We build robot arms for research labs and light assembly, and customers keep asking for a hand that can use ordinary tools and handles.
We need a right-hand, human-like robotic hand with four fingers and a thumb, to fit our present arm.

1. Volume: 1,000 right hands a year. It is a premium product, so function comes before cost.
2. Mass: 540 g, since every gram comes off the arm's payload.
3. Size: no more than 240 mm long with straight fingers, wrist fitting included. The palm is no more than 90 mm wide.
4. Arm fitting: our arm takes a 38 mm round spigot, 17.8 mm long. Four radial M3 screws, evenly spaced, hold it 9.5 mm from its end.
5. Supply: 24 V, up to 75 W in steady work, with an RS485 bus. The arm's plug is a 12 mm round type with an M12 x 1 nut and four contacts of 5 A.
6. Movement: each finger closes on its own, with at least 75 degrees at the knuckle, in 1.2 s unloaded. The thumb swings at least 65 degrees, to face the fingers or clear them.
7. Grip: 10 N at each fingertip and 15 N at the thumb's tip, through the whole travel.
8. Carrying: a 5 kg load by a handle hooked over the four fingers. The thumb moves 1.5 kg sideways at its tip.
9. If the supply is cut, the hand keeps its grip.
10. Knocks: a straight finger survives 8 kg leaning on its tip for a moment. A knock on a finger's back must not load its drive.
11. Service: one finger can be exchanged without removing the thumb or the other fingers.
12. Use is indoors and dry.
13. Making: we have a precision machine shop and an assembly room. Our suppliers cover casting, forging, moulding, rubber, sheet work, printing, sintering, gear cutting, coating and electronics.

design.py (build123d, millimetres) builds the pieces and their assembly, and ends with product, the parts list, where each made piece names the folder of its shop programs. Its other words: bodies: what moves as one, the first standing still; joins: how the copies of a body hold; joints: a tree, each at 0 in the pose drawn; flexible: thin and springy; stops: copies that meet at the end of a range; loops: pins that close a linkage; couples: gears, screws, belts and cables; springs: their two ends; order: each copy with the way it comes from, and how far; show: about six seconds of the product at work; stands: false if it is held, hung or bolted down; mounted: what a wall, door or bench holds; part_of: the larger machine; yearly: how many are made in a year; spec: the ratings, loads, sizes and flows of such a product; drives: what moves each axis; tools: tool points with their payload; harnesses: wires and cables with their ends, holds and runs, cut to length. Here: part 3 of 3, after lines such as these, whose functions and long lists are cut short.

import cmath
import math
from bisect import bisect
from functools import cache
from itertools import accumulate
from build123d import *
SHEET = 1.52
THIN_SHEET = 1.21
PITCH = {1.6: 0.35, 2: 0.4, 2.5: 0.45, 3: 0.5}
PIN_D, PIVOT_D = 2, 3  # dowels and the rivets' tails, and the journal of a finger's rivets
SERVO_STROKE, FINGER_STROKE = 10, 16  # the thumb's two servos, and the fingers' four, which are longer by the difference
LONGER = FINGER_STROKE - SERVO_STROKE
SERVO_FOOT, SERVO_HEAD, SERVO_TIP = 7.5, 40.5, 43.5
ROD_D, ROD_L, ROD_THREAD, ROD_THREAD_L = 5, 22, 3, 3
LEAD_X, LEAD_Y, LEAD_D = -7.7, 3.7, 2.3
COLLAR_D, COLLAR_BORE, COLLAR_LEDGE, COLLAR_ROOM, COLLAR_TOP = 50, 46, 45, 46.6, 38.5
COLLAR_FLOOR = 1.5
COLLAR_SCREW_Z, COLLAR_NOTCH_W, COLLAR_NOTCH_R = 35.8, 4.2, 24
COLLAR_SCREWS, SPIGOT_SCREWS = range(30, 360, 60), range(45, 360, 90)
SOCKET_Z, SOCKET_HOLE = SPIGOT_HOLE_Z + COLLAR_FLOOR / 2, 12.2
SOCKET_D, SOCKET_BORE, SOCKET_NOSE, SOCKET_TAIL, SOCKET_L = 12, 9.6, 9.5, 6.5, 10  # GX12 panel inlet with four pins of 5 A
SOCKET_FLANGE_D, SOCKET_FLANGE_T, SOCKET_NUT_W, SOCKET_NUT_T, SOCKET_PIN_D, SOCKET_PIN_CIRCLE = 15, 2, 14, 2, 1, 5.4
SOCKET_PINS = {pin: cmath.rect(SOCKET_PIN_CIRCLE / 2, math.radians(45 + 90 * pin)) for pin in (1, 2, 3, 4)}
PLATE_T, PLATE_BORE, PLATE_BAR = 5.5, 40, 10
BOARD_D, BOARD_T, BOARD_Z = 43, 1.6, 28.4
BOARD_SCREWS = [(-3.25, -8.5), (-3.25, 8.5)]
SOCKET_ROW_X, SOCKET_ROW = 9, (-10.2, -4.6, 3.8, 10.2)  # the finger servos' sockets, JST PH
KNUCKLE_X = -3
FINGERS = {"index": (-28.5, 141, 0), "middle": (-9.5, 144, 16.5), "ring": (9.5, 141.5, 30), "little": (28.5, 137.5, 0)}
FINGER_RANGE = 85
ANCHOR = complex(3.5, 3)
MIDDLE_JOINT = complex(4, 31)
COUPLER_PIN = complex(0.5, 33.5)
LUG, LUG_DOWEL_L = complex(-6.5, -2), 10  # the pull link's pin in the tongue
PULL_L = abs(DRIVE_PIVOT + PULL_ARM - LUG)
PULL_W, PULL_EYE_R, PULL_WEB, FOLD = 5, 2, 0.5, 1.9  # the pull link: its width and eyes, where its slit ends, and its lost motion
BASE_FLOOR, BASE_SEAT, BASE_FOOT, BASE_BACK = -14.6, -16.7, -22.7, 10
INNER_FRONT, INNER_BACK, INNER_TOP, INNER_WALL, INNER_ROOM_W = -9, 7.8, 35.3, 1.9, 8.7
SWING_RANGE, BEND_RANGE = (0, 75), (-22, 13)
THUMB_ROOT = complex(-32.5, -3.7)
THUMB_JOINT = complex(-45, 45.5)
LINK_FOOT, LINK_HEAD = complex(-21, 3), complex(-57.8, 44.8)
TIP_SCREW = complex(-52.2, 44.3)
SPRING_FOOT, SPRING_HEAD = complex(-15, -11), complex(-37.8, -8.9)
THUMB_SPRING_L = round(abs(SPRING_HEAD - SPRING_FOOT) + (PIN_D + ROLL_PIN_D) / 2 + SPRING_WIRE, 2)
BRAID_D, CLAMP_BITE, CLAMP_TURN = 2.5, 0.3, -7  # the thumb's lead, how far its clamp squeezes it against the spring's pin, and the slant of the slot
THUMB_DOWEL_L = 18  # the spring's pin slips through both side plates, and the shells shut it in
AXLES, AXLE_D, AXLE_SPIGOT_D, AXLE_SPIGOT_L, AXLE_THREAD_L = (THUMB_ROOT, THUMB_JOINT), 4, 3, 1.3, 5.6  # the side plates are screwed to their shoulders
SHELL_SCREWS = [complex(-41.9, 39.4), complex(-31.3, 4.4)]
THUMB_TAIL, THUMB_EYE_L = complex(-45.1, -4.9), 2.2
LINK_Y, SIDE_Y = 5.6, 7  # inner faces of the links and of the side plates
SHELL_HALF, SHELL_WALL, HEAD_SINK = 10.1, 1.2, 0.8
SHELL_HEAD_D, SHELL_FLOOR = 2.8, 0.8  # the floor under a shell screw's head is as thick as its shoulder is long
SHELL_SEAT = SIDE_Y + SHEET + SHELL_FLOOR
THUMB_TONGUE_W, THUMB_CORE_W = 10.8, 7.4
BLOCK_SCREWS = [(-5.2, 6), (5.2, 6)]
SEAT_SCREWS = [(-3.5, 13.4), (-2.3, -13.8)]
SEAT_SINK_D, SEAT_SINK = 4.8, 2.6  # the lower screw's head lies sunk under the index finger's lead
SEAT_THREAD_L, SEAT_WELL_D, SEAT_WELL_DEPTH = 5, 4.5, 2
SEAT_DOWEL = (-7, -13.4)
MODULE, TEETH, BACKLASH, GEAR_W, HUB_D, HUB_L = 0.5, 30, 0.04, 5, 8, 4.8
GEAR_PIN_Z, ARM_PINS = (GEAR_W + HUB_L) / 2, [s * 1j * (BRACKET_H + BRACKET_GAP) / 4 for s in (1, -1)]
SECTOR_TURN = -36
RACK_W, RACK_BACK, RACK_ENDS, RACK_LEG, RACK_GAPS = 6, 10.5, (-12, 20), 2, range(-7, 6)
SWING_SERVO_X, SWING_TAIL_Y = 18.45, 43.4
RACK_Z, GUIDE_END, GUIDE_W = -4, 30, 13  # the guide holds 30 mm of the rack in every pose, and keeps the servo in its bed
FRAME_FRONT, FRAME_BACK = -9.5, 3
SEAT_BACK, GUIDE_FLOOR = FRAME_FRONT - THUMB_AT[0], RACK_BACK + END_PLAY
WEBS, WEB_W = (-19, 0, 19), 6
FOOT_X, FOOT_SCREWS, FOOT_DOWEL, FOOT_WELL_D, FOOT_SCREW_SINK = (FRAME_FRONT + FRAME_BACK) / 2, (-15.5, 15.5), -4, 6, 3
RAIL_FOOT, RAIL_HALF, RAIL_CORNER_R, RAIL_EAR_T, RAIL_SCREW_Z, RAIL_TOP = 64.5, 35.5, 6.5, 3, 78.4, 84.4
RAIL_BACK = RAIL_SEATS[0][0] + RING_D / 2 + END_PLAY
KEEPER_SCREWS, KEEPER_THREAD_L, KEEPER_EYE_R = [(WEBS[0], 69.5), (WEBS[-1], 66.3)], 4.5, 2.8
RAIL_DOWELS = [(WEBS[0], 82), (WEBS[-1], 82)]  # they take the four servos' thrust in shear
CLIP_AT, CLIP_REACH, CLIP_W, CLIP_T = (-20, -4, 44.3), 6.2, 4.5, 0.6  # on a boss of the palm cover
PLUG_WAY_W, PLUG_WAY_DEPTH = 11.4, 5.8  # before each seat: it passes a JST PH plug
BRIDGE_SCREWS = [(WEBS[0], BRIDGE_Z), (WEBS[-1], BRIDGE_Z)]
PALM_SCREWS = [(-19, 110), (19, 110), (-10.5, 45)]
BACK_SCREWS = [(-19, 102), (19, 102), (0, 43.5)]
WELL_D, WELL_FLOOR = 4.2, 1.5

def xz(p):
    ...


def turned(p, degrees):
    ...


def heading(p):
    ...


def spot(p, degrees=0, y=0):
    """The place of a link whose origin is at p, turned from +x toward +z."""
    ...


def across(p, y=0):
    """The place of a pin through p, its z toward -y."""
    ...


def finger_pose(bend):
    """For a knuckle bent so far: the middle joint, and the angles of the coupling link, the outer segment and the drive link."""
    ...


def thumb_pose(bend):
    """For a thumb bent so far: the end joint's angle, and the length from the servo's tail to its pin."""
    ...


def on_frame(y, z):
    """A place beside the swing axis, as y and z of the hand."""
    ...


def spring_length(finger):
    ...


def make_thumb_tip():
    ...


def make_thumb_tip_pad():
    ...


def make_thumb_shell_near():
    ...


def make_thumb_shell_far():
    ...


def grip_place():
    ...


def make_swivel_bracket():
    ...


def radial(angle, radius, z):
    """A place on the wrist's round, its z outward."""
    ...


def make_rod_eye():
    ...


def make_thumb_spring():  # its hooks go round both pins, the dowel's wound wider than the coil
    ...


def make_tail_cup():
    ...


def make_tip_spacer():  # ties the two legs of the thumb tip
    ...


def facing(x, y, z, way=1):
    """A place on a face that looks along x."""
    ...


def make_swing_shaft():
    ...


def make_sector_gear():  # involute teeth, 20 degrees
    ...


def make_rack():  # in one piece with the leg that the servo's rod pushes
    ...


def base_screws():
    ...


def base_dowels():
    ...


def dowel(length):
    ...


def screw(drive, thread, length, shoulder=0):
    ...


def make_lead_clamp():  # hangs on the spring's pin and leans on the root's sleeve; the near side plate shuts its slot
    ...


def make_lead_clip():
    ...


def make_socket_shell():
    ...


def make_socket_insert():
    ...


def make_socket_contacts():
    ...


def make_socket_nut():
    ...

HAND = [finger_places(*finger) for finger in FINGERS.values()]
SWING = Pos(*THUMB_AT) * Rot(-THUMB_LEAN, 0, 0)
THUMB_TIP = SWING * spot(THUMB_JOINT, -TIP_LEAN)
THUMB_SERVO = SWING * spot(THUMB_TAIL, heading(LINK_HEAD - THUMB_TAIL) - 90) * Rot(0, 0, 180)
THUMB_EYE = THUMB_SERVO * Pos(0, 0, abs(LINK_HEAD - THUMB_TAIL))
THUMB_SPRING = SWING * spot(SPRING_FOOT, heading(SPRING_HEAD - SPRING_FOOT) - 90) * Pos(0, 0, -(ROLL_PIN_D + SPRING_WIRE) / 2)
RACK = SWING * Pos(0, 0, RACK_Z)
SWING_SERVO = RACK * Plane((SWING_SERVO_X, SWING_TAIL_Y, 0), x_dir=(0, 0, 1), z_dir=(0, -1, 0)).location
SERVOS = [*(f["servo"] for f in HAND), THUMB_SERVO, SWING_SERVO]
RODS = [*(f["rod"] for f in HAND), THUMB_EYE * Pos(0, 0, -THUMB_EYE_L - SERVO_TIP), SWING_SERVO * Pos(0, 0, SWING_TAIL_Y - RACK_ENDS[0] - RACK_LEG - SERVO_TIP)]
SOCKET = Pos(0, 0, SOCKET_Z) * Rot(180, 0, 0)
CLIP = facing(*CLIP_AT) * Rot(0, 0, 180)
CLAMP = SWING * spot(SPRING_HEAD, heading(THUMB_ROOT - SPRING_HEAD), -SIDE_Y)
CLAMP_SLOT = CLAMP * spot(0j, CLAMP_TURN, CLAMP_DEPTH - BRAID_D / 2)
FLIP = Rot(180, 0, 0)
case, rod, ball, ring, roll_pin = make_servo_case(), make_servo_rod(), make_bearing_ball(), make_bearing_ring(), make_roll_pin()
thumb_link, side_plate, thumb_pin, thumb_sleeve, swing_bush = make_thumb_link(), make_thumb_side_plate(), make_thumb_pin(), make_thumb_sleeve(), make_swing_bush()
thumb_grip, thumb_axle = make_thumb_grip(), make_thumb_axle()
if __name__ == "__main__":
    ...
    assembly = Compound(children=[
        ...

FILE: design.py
        SWING * make_swing_shaft(),  # Swing shaft-1
        RACK * Rot(0, 0, SECTOR_TURN) * FLIP * make_sector_gear(),  # Sector gear-1
        RACK * make_rack(),  # Rack-1
        SWING * make_swivel_bracket(),  # Swivel bracket-1
        *[SWING * place * roll_pin for place in (facing(0, 0, RACK_Z - GEAR_PIN_Z), across(SPRING_FOOT, -1), *map(across, ARM_PINS))],  # Roll pin
        *[SWING * spot(LINK_FOOT, heading(LINK_HEAD - LINK_FOOT), s * (LINK_Y + THIN_SHEET / 2)) * thumb_link for s in (-1, 1)],  # Thumb link
        *[SWING * across(p, -LINK_Y - THIN_SHEET) * thumb_pin for p in (LINK_FOOT, LINK_HEAD)],  # Thumb pin
        *[SWING * Pos(0, s * (SIDE_Y + SHEET / 2), 0) * side_plate for s in (-1, 1)],  # Thumb side plate
        *[SWING * across(p) * thumb_sleeve for p in AXLES],  # Thumb sleeve
        *[SWING * across(p) * thumb_axle for p in AXLES],  # Thumb axle
        *[SWING * across(p) * turn * Pos(0, 0, SIDE_Y + SHEET) * screw("wafer", 2, 5) for p in AXLES for turn in (Location(), FLIP)],  # Axle screw
        SWING * across(SPRING_HEAD, THUMB_DOWEL_L / 2) * dowel(THUMB_DOWEL_L),  # Thumb dowel-1
        CLAMP * make_lead_clamp(),  # Lead clamp-1
        THUMB_SERVO * make_tail_cup(),  # Tail cup-1
        THUMB_EYE * make_rod_eye(),  # Rod eye-1
        THUMB_SPRING * make_thumb_spring(),  # Thumb spring-1
        SWING * make_thumb_shell_near(),  # Thumb shell near-1
        SWING * make_thumb_shell_far(),  # Thumb shell far-1
        *[SWING * grip_place() * turn * grip_place().inverse() * thumb_grip for turn in (Location(), FLIP)],  # Thumb grip
        THUMB_TIP * make_thumb_tip(),  # Thumb tip-1
        THUMB_TIP * make_thumb_tip_pad(),  # Thumb tip pad-1
        SWING * across(TIP_SCREW) * make_tip_spacer(),  # Tip spacer-1
        *[SWING * across(TIP_SCREW) * turn * Pos(0, 0, THUMB_TONGUE_W / 2 - HEAD_SINK) * screw("cross", 1.6, 2.5) for turn in (Location(), FLIP)],  # Thumb screw
        *[SWING * across(p) * turn * Pos(0, 0, SHELL_SEAT) * screw("cross", 1.6, 2.3, SHELL_FLOOR) for p in SHELL_SCREWS for turn in (Location(), FLIP)],  # Shell screw
        *[SWING * facing(SEAT_BACK - SEAT_WELL_DEPTH, y, z) * screw("cross", 2.2, 9.5) for y, z in BLOCK_SCREWS],  # Seat cover screw
        facing(FRAME_BACK, *on_frame(*SEAT_SCREWS[0])) * screw("socket", 2.5, 16),  # Seat screw-1
        facing(FRAME_BACK - SEAT_SINK, *on_frame(*SEAT_SCREWS[1])) * screw("socket", 2.5, 14),  # Sunk seat screw-1

        RACK * across(complex(SWING_SERVO_X), RACK_ENDS[0]) * screw("button", 3, 5),  # Rack screw-1
        *[facing(KNUCKLE_X + BASE_BACK, y, z) * screw("socket", 2, 8) for y, z in base_screws()],  # Base screw
        *[facing(FRAME_BACK + RAIL_EAR_T, y, RAIL_SCREW_Z) * screw("socket", 2.5, 8) for y in WEBS],  # Rail screw
        *[facing(RAIL_BACK + SHEET, *p) * screw("socket", 2, 5) for p in KEEPER_SCREWS],  # Keeper screw
        *[Pos(FOOT_X, y, COLLAR_TOP - PLATE_T + FOOT_SCREW_SINK) * FLIP * screw("socket", 3, 8) for y in FOOT_SCREWS],  # Foot screw
        *[place * dowel(6) for place in (Pos(FOOT_X, FOOT_DOWEL, COLLAR_TOP - 3), facing(FRAME_FRONT - 3, *on_frame(*SEAT_DOWEL)))],  # Frame dowel
        *[facing(FRAME_BACK - 3, y, z) * dowel(6) for y, z in base_dowels() + RAIL_DOWELS],  # Frame dowel
        *[Pos(x, y, BOARD_Z) * FLIP * screw("cross", 2, 5) for x, y in BOARD_SCREWS],  # Board screw
        *[facing(FRAME_BACK, y, z) * screw("cross", 2.2, 19) for y, z in PALM_SCREWS],  # Palm screw
        *[facing(FRAME_BACK + WELL_FLOOR, y, z) * screw("socket", 2, 5.5, WELL_FLOOR) for y, z in BACK_SCREWS + BRIDGE_SCREWS],  # Back screw
        *[radial(angle, COLLAR_NOTCH_R, COLLAR_SCREW_Z) * screw("cross", 2, 4) for angle in COLLAR_SCREWS],  # Collar screw
        CLIP * make_lead_clip(),  # Lead clip-1
        CLIP * Pos(0, 0, 2 * CLIP_T) * screw("cross", 2.2, 6.5),  # Clip screw-1
        SOCKET * make_socket_shell(),  # Socket shell-1
        SOCKET * make_socket_insert(),  # Socket insert-1
        SOCKET * make_socket_contacts(),  # Socket contacts-1
        SOCKET * Pos(0, 0, COLLAR_FLOOR - SOCKET_NUT_T) * make_socket_nut(),  # Socket nut-1
    ])


def point(place, x=0, y=0, z=0):
    return [round(v, 4) for v in (place * Pos(x, y, z)).position]


def way(place, x=0, y=0, z=0):
    return [round(v, 5) for v in (place * Pos(x, y, z)).position - place.position]


def copies(name, *numbers):
    return [f"{name}-{k}" for k in numbers]


def put(names, side=None, travel=20):
    return {"put": [names] if isinstance(names, str) else names, **({"from": side, "travel": travel} if side else {})}


def hinge(name, on, moves, at, axis, *limits):
    return {"name": name, "type": "hinge", "on": on, "moves": moves, "at": at, "axis": axis, **({"range": [round(v, 1) for v in limits]} if limits else {})}


def stroke(name, on, moves, k, travel=SERVO_STROKE):
    out = (RODS[k].position - SERVOS[k].position).length
    return {"name": name, "type": "slide", "on": on, "moves": moves, "at": point(SERVOS[k], z=SERVO_HEAD + travel - SERVO_STROKE), "axis": way(SERVOS[k], z=1),
            "range": [round(-out, 2), round(travel - out, 2)]}


def made(material, finish, *names, **more):
    return {name: {"folder": name.lower().replace(" ", "_"), "material": material, "finish": finish, **more} for name in names}


def thread(male, d, pitch, start, end):
    return {"male": male, "d": d, "pitch": pitch, "from": [0, 0, start], "to": [0, 0, end]}


NEAR, FAR, UP, DOWN, FRONT, BACK = [0, -1, 0], [0, 1, 0], [0, 0, 1], [0, 0, -1], [-1, 0, 0], [1, 0, 0]
UNITS = [[f"{kind} case-{k}", f"{kind} rod-{k}"] for kind, count in (("Finger servo", 4), ("Servo", 2)) for k in range(1, count + 1)]  # in the order of SERVOS
bodies, joins, joints, loops, stops, springs, drives, finger_steps = {"palm": ["Palm frame-1"]}, [], [], [], [], [], [], []
for n, (name, f, coil) in enumerate(zip(FINGERS, HAND, ("Finger spring-1", "Middle finger spring-1", "Ring finger spring-1", "Finger spring-2")), 1):
    bend = FINGERS[name][2]
    knuckle_pin, anchor_pin, drive_pin, middle_pin = copies("Finger pin", *range(4 * n - 3, 4 * n + 1))
    bushes, strut_sleeves = copies("Pivot bush", *range(4 * n - 3, 4 * n + 1)), [f"Coupler sleeve-{n}", f"Anchor sleeve-{n}"]
    pull, lug_dowel, coupler_dowel, servo = f"Pull link-{n}", f"Segment dowel-{n}", f"Coupler pin-{n}", UNITS[n - 1]
    bodies |= {f"{name} inner": [f"Inner segment-{n}", f"Inner pad-{n}", *bushes[:2], middle_pin, lug_dowel, coil],
               f"{name} outer": [f"Outer segment-{n}", f"Tip pad-{n}", *bushes[2:], coupler_dowel],
               f"{name} coupler": [f"Coupling link-{n}", f"Coupler sleeve-{n}", f"Anchor sleeve-{n}"],
               f"{name} drive link": [f"Drive link-{n}", f"Link sleeve-{n}", f"Link dowel-{n}", f"Clevis dowel-{n}"],
               f"{name} pull link": [pull],
               f"{name} servo": [servo[0], f"Bearing ball-{n}"],
               f"{name} rod": [servo[1], f"Rod clevis-{n}", f"Lock nut-{n}"]}
    joins += [[f"Inner pad-{n}", f"Inner segment-{n}", "glue"], [f"Tip pad-{n}", f"Outer segment-{n}", "glue"],
              *([b, f"{'Inner' if k < 2 else 'Outer'} segment-{n}", "press"] for k, b in enumerate(bushes)),
              *([p, f"Finger base-{n}", "stake"] for p in (knuckle_pin, anchor_pin, drive_pin)), [middle_pin, f"Inner segment-{n}", "stake"],
              [lug_dowel, f"Inner segment-{n}", "press"], [coupler_dowel, f"Outer segment-{n}", "press"],
              *([sleeve, f"Coupling link-{n}", "press"] for sleeve in strut_sleeves),
              *([f"{piece}-{n}", f"Drive link-{n}", "press"] for piece in ("Link sleeve", "Link dowel", "Clevis dowel"))]
    curl = lambda b: finger_pose(b)[2] - b
    joints += [hinge(f"{name} knuckle", "palm", f"{name} inner", point(f["inner"]), NEAR, -bend, FINGER_RANGE - bend),
               hinge(f"{name} middle joint", f"{name} inner", f"{name} outer", point(f["outer"]), NEAR, -curl(bend) - 0.1, curl(FINGER_RANGE) - curl(bend) + 0.1),
               hinge(f"{name} coupler pin", f"{name} outer", f"{name} coupler", point(f["outer"] * spot(COUPLER_PIN - MIDDLE_JOINT)), NEAR),
               hinge(f"{name} drive pivot", "palm", f"{name} drive link", point(f["drive"]), NEAR),
               hinge(f"{name} pull pin", f"{name} inner", f"{name} pull link", point(f["pull"]), NEAR),
               hinge(f"{name} servo tail", "palm", f"{name} servo", point(f["servo"]), NEAR),  # a ball joint that the clevis keeps in one plane
               stroke(f"{name} stroke", f"{name} servo", f"{name} rod", n - 1, FINGER_STROKE)]
    loops += [{"between": [f"{name} coupler", "palm"], "at": point(f["coupler"]), "axis": NEAR},
              # the spring holds this pin at the end of a slot, along which a blow can fold the finger by about 20 degrees
              {"between": [f"{name} pull link", f"{name} drive link"], "at": point(f["pull"], x=PULL_L), "axis": NEAR},
              {"between": [f"{name} rod", f"{name} drive link"], "at": point(f["clevis"]), "axis": NEAR}]
    stops.append({"joint": f"{name} knuckle", "at": -bend, "between": [f"Inner segment-{n}", f"Link sleeve-{n}"]})
    springs.append({"copy": coil, "from": [f"{name} inner", point(f["spring"])], "to": [f"{name} coupler", point(f["spring"], z=spring_length(name))]})
    # 105 N, 150 N at stall and 13 mm/s unloaded, on the linkage's mean arm of 9.4 mm, less a fifth for the pivots and the spring.
    # The tip presses with 10.5 to 11.5 N from 25 to 73 degrees and with 8.7 N at either end, where 10 N takes 120 N of thrust
    drives.append({"joint": f"{name} knuckle", "by": servo, "rated": 0.79, "peak": 1.12, "speed": 79, "brake": True})
    finger_steps += [{"group": f"{name} finger", "steps": [
        put(f"Inner segment-{n}"), put(bushes[0], NEAR), put(bushes[1], FAR), put(f"Inner pad-{n}", way(f["inner"], x=-1)),
        {"group": f"{name} crank", "steps": [  # each dowel is as long as its fork is wide, and is pressed flush on a flat anvil
            put(f"Drive link-{n}"), put(f"Link sleeve-{n}", FAR), put(pull, way(f["pull"], x=-1)), put(f"Link dowel-{n}", NEAR),
            put(f"Rod clevis-{n}", way(f["servo"], z=-1)), put(f"Clevis dowel-{n}", NEAR), put(f"Lock nut-{n}", way(f["servo"], z=-1))]},
        put(f"@{name} crank", way(f["inner"], z=-1), 30), put(lug_dowel, NEAR),
        {"group": f"{name} tip", "steps": [
            put(f"Outer segment-{n}"), put(bushes[2], NEAR), put(bushes[3], FAR), put(f"Tip pad-{n}", way(f["outer"], x=-1)),
            {"group": f"{name} strut", "steps": [put(f"Coupling link-{n}"), put(strut_sleeves, FAR)]},
            put(f"@{name} strut", way(f["coupler"], z=-1)), put(coupler_dowel, NEAR)]},
        put(coil, way(f["inner"], z=1), 40),
        {"put": [f"@{name} tip"], "path": [way(f["inner"], x=(ANCHOR - turned(ANCHOR, -bend)).real - 0.65, z=1.5), way(f["inner"], z=45)]}, put(middle_pin, NEAR),
        put(f"Finger base-{n}", DOWN, 40), put([knuckle_pin, anchor_pin, drive_pin], NEAR),
        put(servo, way(f["servo"], z=-1)), put([f"Bearing ball-{n}", f"Bearing ring-{n}"], way(f["servo"], z=-1))]},
        put(f"@{name} finger", BACK, 60), put(copies("Base screw", 2 * n - 1, 2 * n), BACK)]

THUMB_NEAR, THUMB_FAR, THUMB_UP, THUMB_DOWN = way(SWING, y=-1), way(SWING, y=1), way(SWING, z=1), way(SWING, z=-1)
on_thumb = lambda p: point(SWING * spot(p))
bodies |= {"thumb swivel": ["Swivel bracket-1", "Swing shaft-1", "Sector gear-1", *copies("Roll pin", 1, 2, 3, 4), "Thumb sleeve-1", "Thumb spring-1"],
           "thumb inner": [*copies("Thumb side plate", 1, 2), *copies("Thumb axle", 1, 2), *copies("Axle screw", 1, 2, 3, 4), "Thumb dowel-1", "Lead clamp-1", "Tail cup-1", "Bearing ring-5",
                           "Thumb shell near-1", "Thumb shell far-1", *copies("Thumb grip", 1, 2), *copies("Shell screw", 1, 2, 3, 4)],
           "thumb outer": ["Thumb tip-1", "Thumb tip pad-1", "Thumb sleeve-2", "Tip spacer-1", *copies("Thumb screw", 1, 2)],
           "thumb links": [*copies("Thumb link", 1, 2), *copies("Thumb pin", 1, 2)],  # the pins are riveted loosely, and may turn in the links
           "thumb servo": ["Servo case-1", "Bearing ball-5"], "thumb rod": ["Servo rod-1", "Rod eye-1"], "rack": ["Rack-1", "Servo rod-2", "Rack screw-1"]}
joins += [*([f"Bearing ball-{k}", unit[0], "press"] for k, unit in enumerate(UNITS, 1)),  # the servos come with their tail bearings fitted
          ["Bearing ring-5", "Tail cup-1", "glue"],  # retaining compound: the ring may be up to 0.1 under size
          *([b, "Thumb seat-1", "press"] for b in copies("Swing bush", 1, 2)), *([d, "Palm frame-1", "press"] for d in copies("Frame dowel", *range(1, 9))),
          ["Roll pin-1", "Sector gear-1", "press"], *([p, "Swing shaft-1", "press"] for p in copies("Roll pin", 1, 3, 4)),
          *([p, "Swivel bracket-1", "press"] for p in copies("Roll pin", 2, 3, 4)),
          ["Thumb sleeve-1", "Swivel bracket-1", "press"], ["Thumb sleeve-2", "Thumb tip-1", "press"],
          *([p, "Thumb link-2", "stake"] for p in copies("Thumb pin", 1, 2)),
          ["Socket insert-1", "Socket shell-1", "press"], ["Socket contacts-1", "Socket insert-1", "press"],
          ["Thumb tip pad-1", "Thumb tip-1", "glue"], ["Thumb grip-1", "Thumb shell near-1", "glue"], ["Thumb grip-2", "Thumb shell far-1", "glue"]]
# Each range is the axis's own. The controller keeps the thumb out of the fingers' way, and doesn't bend it fully beyond 60 degrees of swing, where it meets the palm
joints += [hinge("thumb swing", "palm", "thumb swivel", point(SWING), THUMB_UP, *SWING_RANGE),
           hinge("thumb bend", "thumb swivel", "thumb inner", on_thumb(THUMB_ROOT), THUMB_FAR, *BEND_RANGE),
           hinge("thumb end joint", "thumb inner", "thumb outer", on_thumb(THUMB_JOINT), THUMB_FAR, thumb_pose(BEND_RANGE[0])[0] - 0.1, thumb_pose(BEND_RANGE[1])[0] + 0.1),
           hinge("thumb link pin", "thumb swivel", "thumb links", on_thumb(LINK_FOOT), THUMB_FAR),
           hinge("thumb servo tail", "thumb inner", "thumb servo", on_thumb(THUMB_TAIL), THUMB_FAR),  # a ball joint that the rod's eye keeps in one plane
           stroke("thumb stroke", "thumb servo", "thumb rod", 4), stroke("swing stroke", "palm", "rack", 5)]
loops += [{"between": ["thumb links", "thumb outer"], "at": on_thumb(LINK_HEAD), "axis": THUMB_FAR},
          {"between": ["thumb rod", "thumb links"], "at": on_thumb(LINK_HEAD), "axis": THUMB_FAR}]
springs.append({"copy": "Thumb spring-1", "from": ["thumb swivel", point(THUMB_SPRING)], "to": ["thumb inner", point(THUMB_SPRING, z=THUMB_SPRING_L)]})
# The rack works on a pitch radius of 7.5 mm, and its guide and the bushes take an eighth. The thumb's bend is rated on its mean arm of 15.3 mm (11.2 to 20.1, or 12 to 22 N at the tip).
# Before friction the thumb presses with 15 N from 12 degrees of bend on; wide open that takes 130 N of thrust. Sideways the swing moves 1.5 kg within 47 mm of its axis,
# and only holds it further out: at the full reach of 71 mm the rack then bears 140 N.
# No axis has a brake of its own: the servos' lead screws lock themselves up to 150 N
drives += [{"joint": "thumb bend", "by": UNITS[4], "rated": 1.6, "peak": 2.29, "speed": 48, "brake": True},
           {"joint": "thumb swing", "by": UNITS[5], "rated": 0.69, "peak": 0.98, "speed": 99, "brake": True}]

thumb_steps = [
    put("Swivel bracket-1"), put("Thumb sleeve-1", THUMB_FAR), put("Thumb spring-1", way(THUMB_SPRING, z=1), 30), put("Roll pin-2", THUMB_NEAR),
    {"group": "thumb drive", "steps": [
        put("Thumb tip-1"), put("Thumb sleeve-2", THUMB_FAR), put("Thumb tip pad-1", way(THUMB_TIP, x=1)), put("Tip spacer-1", way(THUMB_TIP, z=-1)),
        put("Thumb screw-1", THUMB_NEAR), put("Thumb screw-2", THUMB_FAR), put("Rod eye-1", way(THUMB_TIP, z=-1)),
        put("Thumb link-1", THUMB_NEAR), put("Thumb link-2", THUMB_FAR), put("Thumb pin-2", THUMB_NEAR),
        put(UNITS[4], way(THUMB_SERVO, z=-1), 50), put(["Bearing ball-5", "Bearing ring-5"], way(THUMB_SERVO, z=-1)),
        put("Tail cup-1", way(THUMB_SERVO, z=-1))]},
    put("@thumb drive", way(THUMB_SERVO, x=1, z=0.5), 50), put("Thumb pin-1", THUMB_NEAR),
    {"group": "far plate", "steps": [put("Thumb side plate-2"), put(copies("Thumb axle", 1, 2), THUMB_NEAR), put(copies("Axle screw", 2, 4), THUMB_FAR)]},
    put("@far plate", THUMB_FAR, 25), put("Thumb dowel-1", THUMB_FAR, 25), put("Lead clamp-1", THUMB_NEAR),
    put("Thumb side plate-1", THUMB_NEAR), put(copies("Axle screw", 1, 3), THUMB_NEAR),
    put("Thumb shell near-1", THUMB_NEAR), put("Thumb shell far-1", THUMB_FAR), put(copies("Shell screw", 1, 3), THUMB_NEAR), put(copies("Shell screw", 2, 4), THUMB_FAR),
    *(put(half, way(SWING * grip_place(), x=1), 6) for half in copies("Thumb grip", 1, 2))]
# The gear stands on the lower upright, and is meshed and pinned in the open.
# The palm cover then hangs loose between seat and thumb, and is slid back for the bracket's pins.
swing_steps = [
    put("Thumb seat-1"), put("Swing bush-1", THUMB_DOWN), put("Swing bush-2", THUMB_UP), put("Rack-1", THUMB_NEAR, 40), put("Sector gear-1", FRONT),
    put("Swing shaft-1", THUMB_UP, 50), put("Roll pin-1", FRONT), put("Seat cover-1", FRONT), put(copies("Seat cover screw", 1, 2), BACK),
    {"group": "swing servo", "steps": [put(UNITS[5]), put(["Bearing ball-6", "Bearing ring-6"], way(SWING_SERVO, z=-1))]},
    put("@swing servo", BACK), put("Rack screw-1", THUMB_NEAR),
    put("Palm cover-1", FRONT, 40), {"group": "thumb", "steps": thumb_steps}, put("@thumb", FRONT, 30),
    put(copies("Roll pin", 3, 4), THUMB_NEAR) | {"aside": {"Palm cover-1": [8.5, 0, 0]}},
    {"put": ["Lead clip-1"], "path": [[3, 0, 0], [0, 0, -7], [30, 0, 0]]}, put("Clip screw-1", BACK, 30)]
# Screws that clamp metal get removable thread lock, cured before the covers go on. It would crack PC-ABS, so the covers' screws go in dry.
# Rack, gear and pins are greased. Each finger's zero is where its servo's force sensor feels it leave its stop
order = [
    put("Palm frame-1"), put("Frame dowel-1", DOWN), put("Frame dowel-2", FRONT), put(copies("Frame dowel", *range(3, 9)), BACK),
    put("Wrist plate-1", DOWN), put(copies("Foot screw", 1, 2), DOWN), put("Main board-1", DOWN), put(copies("Board screw", 1, 2), DOWN),
    {"group": "swing unit", "steps": swing_steps}, put("@swing unit", FRONT, 40), put(["Seat screw-1", "Sunk seat screw-1"], BACK, 40),
    put(copies("Palm screw", 1, 2, 3), BACK, 40),
    put("Tail rail-1", BACK, 30), put(copies("Rail screw", 1, 2, 3), BACK, 30),
    *finger_steps, put("Tail keeper-1", BACK), put(copies("Keeper screw", 1, 2), BACK),
    put("Rear shell-1", BACK, 40), put(copies("Back screw", 4, 5), BACK, 40), put("Back cover-1", BACK, 40), put(copies("Back screw", 1, 2, 3), BACK, 40),
    {"group": "wrist", "steps": [put("Wrist collar-1"), put(["Socket shell-1", "Socket insert-1", "Socket contacts-1"], UP, 45), put("Socket nut-1", DOWN)]},
    put("@wrist", DOWN, 30), *(put(f"Collar screw-{k}", way(Rot(0, 0, angle), x=1)) for k, angle in enumerate(COLLAR_SCREWS, 1))]


# Rails: +24 V from the host through the 5 A wrist socket, 6 A slow fuse F1 and shunt R7: 3.1 A with all six servos at their rated thrust, 4.4 A with all six stalled;
# the controller reads that current through U5 and eases the servos off above 3.5 A (the host cuts the supply to stop the hand, and the screws then hold the pose);
# three of +8 V, 4 A, from converters U11, U21 and U31, each for two servos (1.4 A at rated thrust and 2 A stalled, behind fuses F2 to F7), their power-good line read by the controller;
# +3.3 V, 50 mA, from U2 on either of two 8 V rails, for controller U3 and RS485 transceiver U4.
# Each servo holds its own driver, position sensor and force sensor, and has one lead: J2 index, J3 middle, J4 ring, J5 little, J6 thumb swing, J7 thumb bend.
def servo_lead(name, k, socket, after, *run, plugged=None, sleeved=False, **holds):
    cores = (("GND", "black", 2), (f"+8V_{socket}", "red", 2), ("SERVO_TX", "yellow", 0.01), ("SERVO_RX", "blue", 0.01))
    later, via = {"after": plugged} if plugged else {}, ["servo", *run, "board"]
    lead = {"name": f"{name} lead", "after": after, "holds": holds,
            "ends": {"servo": {"on": UNITS[k - 1][0], "by": "lead", "at": point(SERVOS[k - 1], LEAD_X, LEAD_Y, SERVO_FOOT), "out": way(SERVOS[k - 1], z=-1),
                               "row": way(SERVOS[k - 1], x=1), "pitch": 0.6, **later},
                     "board": {"board": "Main board-1", "ref": socket, "keyed": "any lead suits any socket: the servos answer by address", **later}}}
    if sleeved:
        return lead | {"runs": [{"via": via, "cover": "braid"}],
                       "wires": [[net, f"servo.{pin}", f"board.{pin}", f"AWG{26 if amps > 1 else 30} PTFE flex {colour}", amps] for pin, (net, colour, amps) in enumerate(cores, 1)]}
    return lead | {"runs": [via], "cables": [{"kind": "2x0.15+2x0.08 black silicone flex robot cable", "d": LEAD_D, "from": "servo", "to": "board", "cores": [
        [net, str(pin), str(pin), colour if amps > 1 else f"{colour} 0.08 mm2", amps] for pin, (net, colour, amps) in enumerate(cores, 1)]}]}


harnesses = [
    *(servo_lead(name.title(), k, f"J{k + 1}", "Rail screw-1", length, [FRAME_BACK + PLUG_WAY_DEPTH / 2, y + LEAD_Y / 2, RAIL_FOOT - 1], [SOCKET_ROW_X, 1.3 * socket_y, COLLAR_TOP + 8],
                 plugged=f"@{name} finger")  # the plug is dropped through the rail as its finger is brought up
      for k, ((name, (y, _, _)), socket_y, length) in enumerate(zip(FINGERS.items(), SOCKET_ROW, (47, 46, 45, 48)), 1)),
    # The thumb's lead crosses both its joints, so its servo is ordered with loose, fine-stranded wires in a black braid.
    # The clamp in the thumb takes all flexing and any snag off the servo's exit
    servo_lead("Thumb", 5, "J7", "Lead clamp-1", 13, "clamp", 65, *(point(SWING, *p) for p in ((-31, -4.2, -13), (-19, -2.5, -21), (-10, -1, -23), (1.5, 4, -23))),
               "clip", 86, [-19, 14, 51], [-19, 22, 54], [-19, 25, 61], [-19, 22, 68], [-19, 15, 71], [-19.5, 8, 68], [-19, 5.7, 60], [-14, 5.7, 46], sleeved=True,
               clamp={"by": "Lead clamp-1", "at": point(CLAMP_SLOT, (PIN_D + BRAID_D - CLAMP_BITE) / 2), "along": way(CLAMP_SLOT, z=-1)},
               clip={"by": "Lead clip-1", "at": point(CLIP, CLIP_REACH, 0, BRAID_D / 2 + CLIP_T), "along": FAR, "after": "Lead clip-1"}),
    servo_lead("Swing", 6, "J6", "@swing servo", 78, [-10, 21, 55], [-15, 25, 63], [-14, 14, 71], [-13, 0, 65], [-14, -5.7, 52]),
    {"name": "Wrist lead", "after": "Back screw-1",  # each pole of the supply has two wires and two contacts of the board's plug: 6 A
     "ends": {"socket": {"on": "Socket contacts-1", "by": "solder", "at": [0, 0, SOCKET_Z + SOCKET_L], "out": UP,
                         "pins": {str(pin): point(SOCKET, *xz(p), -SOCKET_L) for pin, p in SOCKET_PINS.items()}},
              "board": {"board": "Main board-1", "ref": "J1", "keyed": "the only socket under the board"}},
     "runs": [{"via": ["socket", 60, [5, 0, 23], [11, 4, 19], [7, 11, 16], [-2, 11, 15], "board"], "cover": "twisted"}],
     "wires": [[net, f"socket.{pin}", f"board.{contact}", f"AWG24 PTFE {colour}", amps] for net, pin, contacts, colour, amps in
               (("+24V", 1, (1, 2), "red", 2.25), ("RS485_A", 2, (3,), "yellow", 0.05), ("RS485_B", 3, (4,), "green", 0.05), ("GND", 4, (5, 6), "black", 2.25)) for contact in contacts]}]

SERVO = "micro linear servo actuator with force sensor, 8 V 2 A peak, stroke {}, 105 N, 13 mm/s, self-locking lead screw"
BEARING = "spherical plain bearing GE4, 4 x 12 x 5"
INLET = "GX aviation connector, 12 mm panel socket, 4 pins, 125 V, 5 A"
knuckles = lambda *bends: {f"{name} knuckle": to - finger[2] for (name, finger), to in zip(FINGERS.items(), bends)}

product = {
    "name": "Five-finger robot hand, right",
    "yearly": 1000,
    "pieces": {
        **made("aluminium 6061-T6", "aluminium", "Palm frame", "Tail rail", "Tail keeper", "Wrist plate", "Tail cup"),
        **made("aluminium 7075-T6", "aluminium", "Finger base"),
        **made("aluminium 6061-T6", "grey anodised aluminium", "Thumb seat"),
        **made("aluminium 6061-T6", "polished aluminium", "Wrist collar"),
        **made("aluminium 7075-T6", "polished aluminium", "Swivel bracket"),
        **made("PC-ABS", "#232326 plastic", "Palm cover", "Rear shell", "Seat cover"),
        **made("PC-ABS", "white plastic", "Back cover", "Thumb shell near", "Thumb shell far"),
        **made("aluminium A380", "white paint", "Inner segment"),
        **made("PA6-GF30", "white plastic", "Outer segment", "Thumb tip"),
        **made("rubber NBR", "black rubber", "Inner pad", "Tip pad", "Thumb tip pad", "Thumb grip", "Lead clamp"),
        **made("stainless steel 304", "stainless steel", "Thumb link", "Thumb side plate"),
        **made("case-hardening steel 16MnCr5", "nickel", "Finger pin", "Thumb pin", set=True),
        **made("stainless steel 303", "stainless steel", "Rod eye"),
        **made("alloy steel 42CrMo4", "nickel", "Swing shaft", "Coupler pin"),
        **made("alloy steel 42CrMo4", "blackened steel", "Rack", "Coupling link", "Drive link", "Thumb axle"),
        **made("steel C45", "blackened steel", "Sector gear"),
        **made("phosphor bronze", "bronze", "Pivot bush", "Link sleeve", "Coupler sleeve", "Anchor sleeve", "Pull link", "Rod clevis", "Thumb sleeve", "Swing bush"),
        **made("brass C360", "brass", "Tip spacer"),
        **made("spring steel", "steel", "Finger spring", "Middle finger spring", "Ring finger spring", "Thumb spring"),
        **made("FR4", "green", "Main board"),
        **{name: {"bought": SERVO.format(travel), "finish": "dark grey paint", "material": "aluminium", "grams": grams}  # 32 g and 36 g with rod and tail bearing
           for name, travel, grams in (("Servo case", SERVO_STROKE, 26.3), ("Finger servo case", FINGER_STROKE, 29.4))},
        **{name: {"bought": SERVO.format(travel), "finish": "stainless steel", "material": "stainless steel", "grams": grams,
                  "threads": [thread(False, ROD_THREAD, PITCH[ROD_THREAD], tip, tip - ROD_THREAD_L - 0.8)]}
           for name, travel, tip, grams in (("Servo rod", SERVO_STROKE, SERVO_TIP, 3), ("Finger servo rod", FINGER_STROKE, SERVO_TIP + LONGER, 3.9))},
        "Bearing ball": {"bought": BEARING, "finish": "steel", "material": "bearing steel 100Cr6", "grams": 1.2},
        "Bearing ring": {"bought": BEARING, "finish": "steel", "material": "bearing steel 100Cr6", "grams": 1.5},
        **{name: {"bought": f"hardened dowel pin 2 m6 x {length}, steel, ISO 8734", "material": "hardened steel, 60 HRC", "finish": "ground steel", "grams": 0.025 * length}
           for name, length in (("Segment dowel", LUG_DOWEL_L), ("Link dowel", PULL_W), ("Clevis dowel", ROD_D))},
        "Axle screw": {"bought": "wafer head screw M2 x 5, head 4.5 x 0.5, cross recess, stainless", "material": "stainless steel 304", "finish": "stainless steel", "grams": 0.16,
                       "threads": [thread(True, 2, PITCH[2], 0, -5)]},
        "Roll pin": {"bought": "slotted spring pin ISO 8752 1.5 x 8, heavy duty, 1.58 kN", "material": "spring steel", "finish": "oiled spring steel", "grams": 0.066, "flexible": True},
        "Thumb screw": {"bought": "spectacle screw M1.6 x 2.5, head 2.5, cross recess, stainless", "material": "stainless steel 304", "finish": "stainless steel", "grams": 0.06,
                        "threads": [thread(True, 1.6, PITCH[1.6], 0, -2.5)]},
        "Shell screw": {"bought": "precision shoulder screw M1.6 x 1.5, shoulder 2 x 0.8, head 2.8, cross recess, black stainless, dry nylon patch", "material": "stainless steel 304",
                        "finish": "blackened steel", "grams": 0.08, "threads": [thread(True, 1.6, PITCH[1.6], -SHELL_FLOOR, -2.3)]},
        "Back screw": {"bought": "precision shoulder screw M2 x 4, shoulder 2.8 x 1.5, head 3.8, hexagon socket, stainless, dry nylon patch", "material": "stainless steel 304",
                       "finish": "stainless steel", "grams": 0.31, "threads": [thread(True, 2, PITCH[2], -WELL_FLOOR, -5.5)]},
        **{name: {"bought": part} for name, part in {
            "Lock nut": "ISO4035 M3", "Thumb dowel": "ISO2338 2x18", "Frame dowel": "ISO2338 2x6",
            "Seat cover screw": "TAPPING 2.2x9.5", "Palm screw": "TAPPING 2.2x19", "Seat screw": "ISO4762 M2.5x16", "Sunk seat screw": "ISO4762 M2.5x14", "Rack screw": "ISO7380 M3x5",
            "Clip screw": "TAPPING 2.2x6.5", "Board screw": "ISO7045 M2x5", "Collar screw": "ISO7045 M2x4", "Base screw": "ISO4762 M2x8", "Keeper screw": "ISO4762 M2x5",
            "Rail screw": "ISO4762 M2.5x8", "Foot screw": "ISO4762 M3x8"}.items()},
        "Lead clip": {"bought": "nylon P-clip for 2.5 mm cable, hole 2.4", "material": "pa66", "finish": "black plastic", "grams": 0.07},
        "Socket shell": {"bought": INLET, "material": "zinc alloy, nickel plated", "finish": "nickel", "grams": 5.2, "threads": [thread(True, SOCKET_D, 1, 0, SOCKET_NOSE)]},
        "Socket insert": {"bought": INLET, "material": "phenolic", "finish": "black plastic", "grams": 0.6},
        "Socket contacts": {"bought": INLET, "material": "brass, silver plated", "finish": "brass", "grams": 0.4},
        "Socket nut": {"bought": INLET, "material": "brass, nickel plated", "finish": "nickel", "grams": 1, "threads": [thread(False, SOCKET_D, 1, SOCKET_NUT_T, 2 * SOCKET_NUT_T)]},
    },
    "bodies": bodies, "joins": joins, "joints": joints, "stops": stops, "loops": loops, "springs": springs, "drives": drives, "order": order, "harnesses": harnesses,
    "couples": [{"follows": "swing stroke", "drive": "thumb swing", "ratio": -math.radians(MODULE * TEETH / 2), "between": ["Rack-1", "Sector gear-1"]}],
    "tools": [*({"on": f"Inner pad-{n}", "at": point(f["inner"], x=INNER_FRONT, z=16), "payload_kg": 1.25} for n, f in enumerate(HAND, 1)),  # a 5 kg handle on four fingers
              {"on": "Thumb tip pad-1", "at": point(THUMB_TIP, z=25), "payload_kg": 1.5}],
    "show": [{"move": {**knuckles(0, 0, 0, 0), "thumb bend": BEND_RANGE[0], "thumb swing": 70}, "seconds": 1},
             {"move": knuckles(*[FINGER_RANGE] * 4), "seconds": 1.3},
             {"move": knuckles(0, 0, FINGER_RANGE, FINGER_RANGE), "seconds": 1.3},
             {"move": {**knuckles(0, 0, 0, 0), "thumb swing": 30}, "seconds": 1.3},
             {"move": {**knuckles(38, 20, 12, 5), "thumb bend": 0}, "seconds": 1},
             {"move": {**knuckles(*(f[2] for f in FINGERS.values())), "thumb swing": 0}, "seconds": 1}],
    "stands": False, "mounted": ["Wrist collar-1"], "part_of": "robot arm",
    "spec": {"size": [None, 80.7, 217.8], "grams": 540, "volts": 24, "watts": 75, "mates": [["Socket shell-1", "M12x1"]],
             "loads": [{"on": "Tip pad-1", "newtons": 10, "way": way(HAND[0]["outer"], x=1)}, {"on": "Thumb tip pad-1", "newtons": 15, "way": way(THUMB_TIP, x=-1)}]},
}
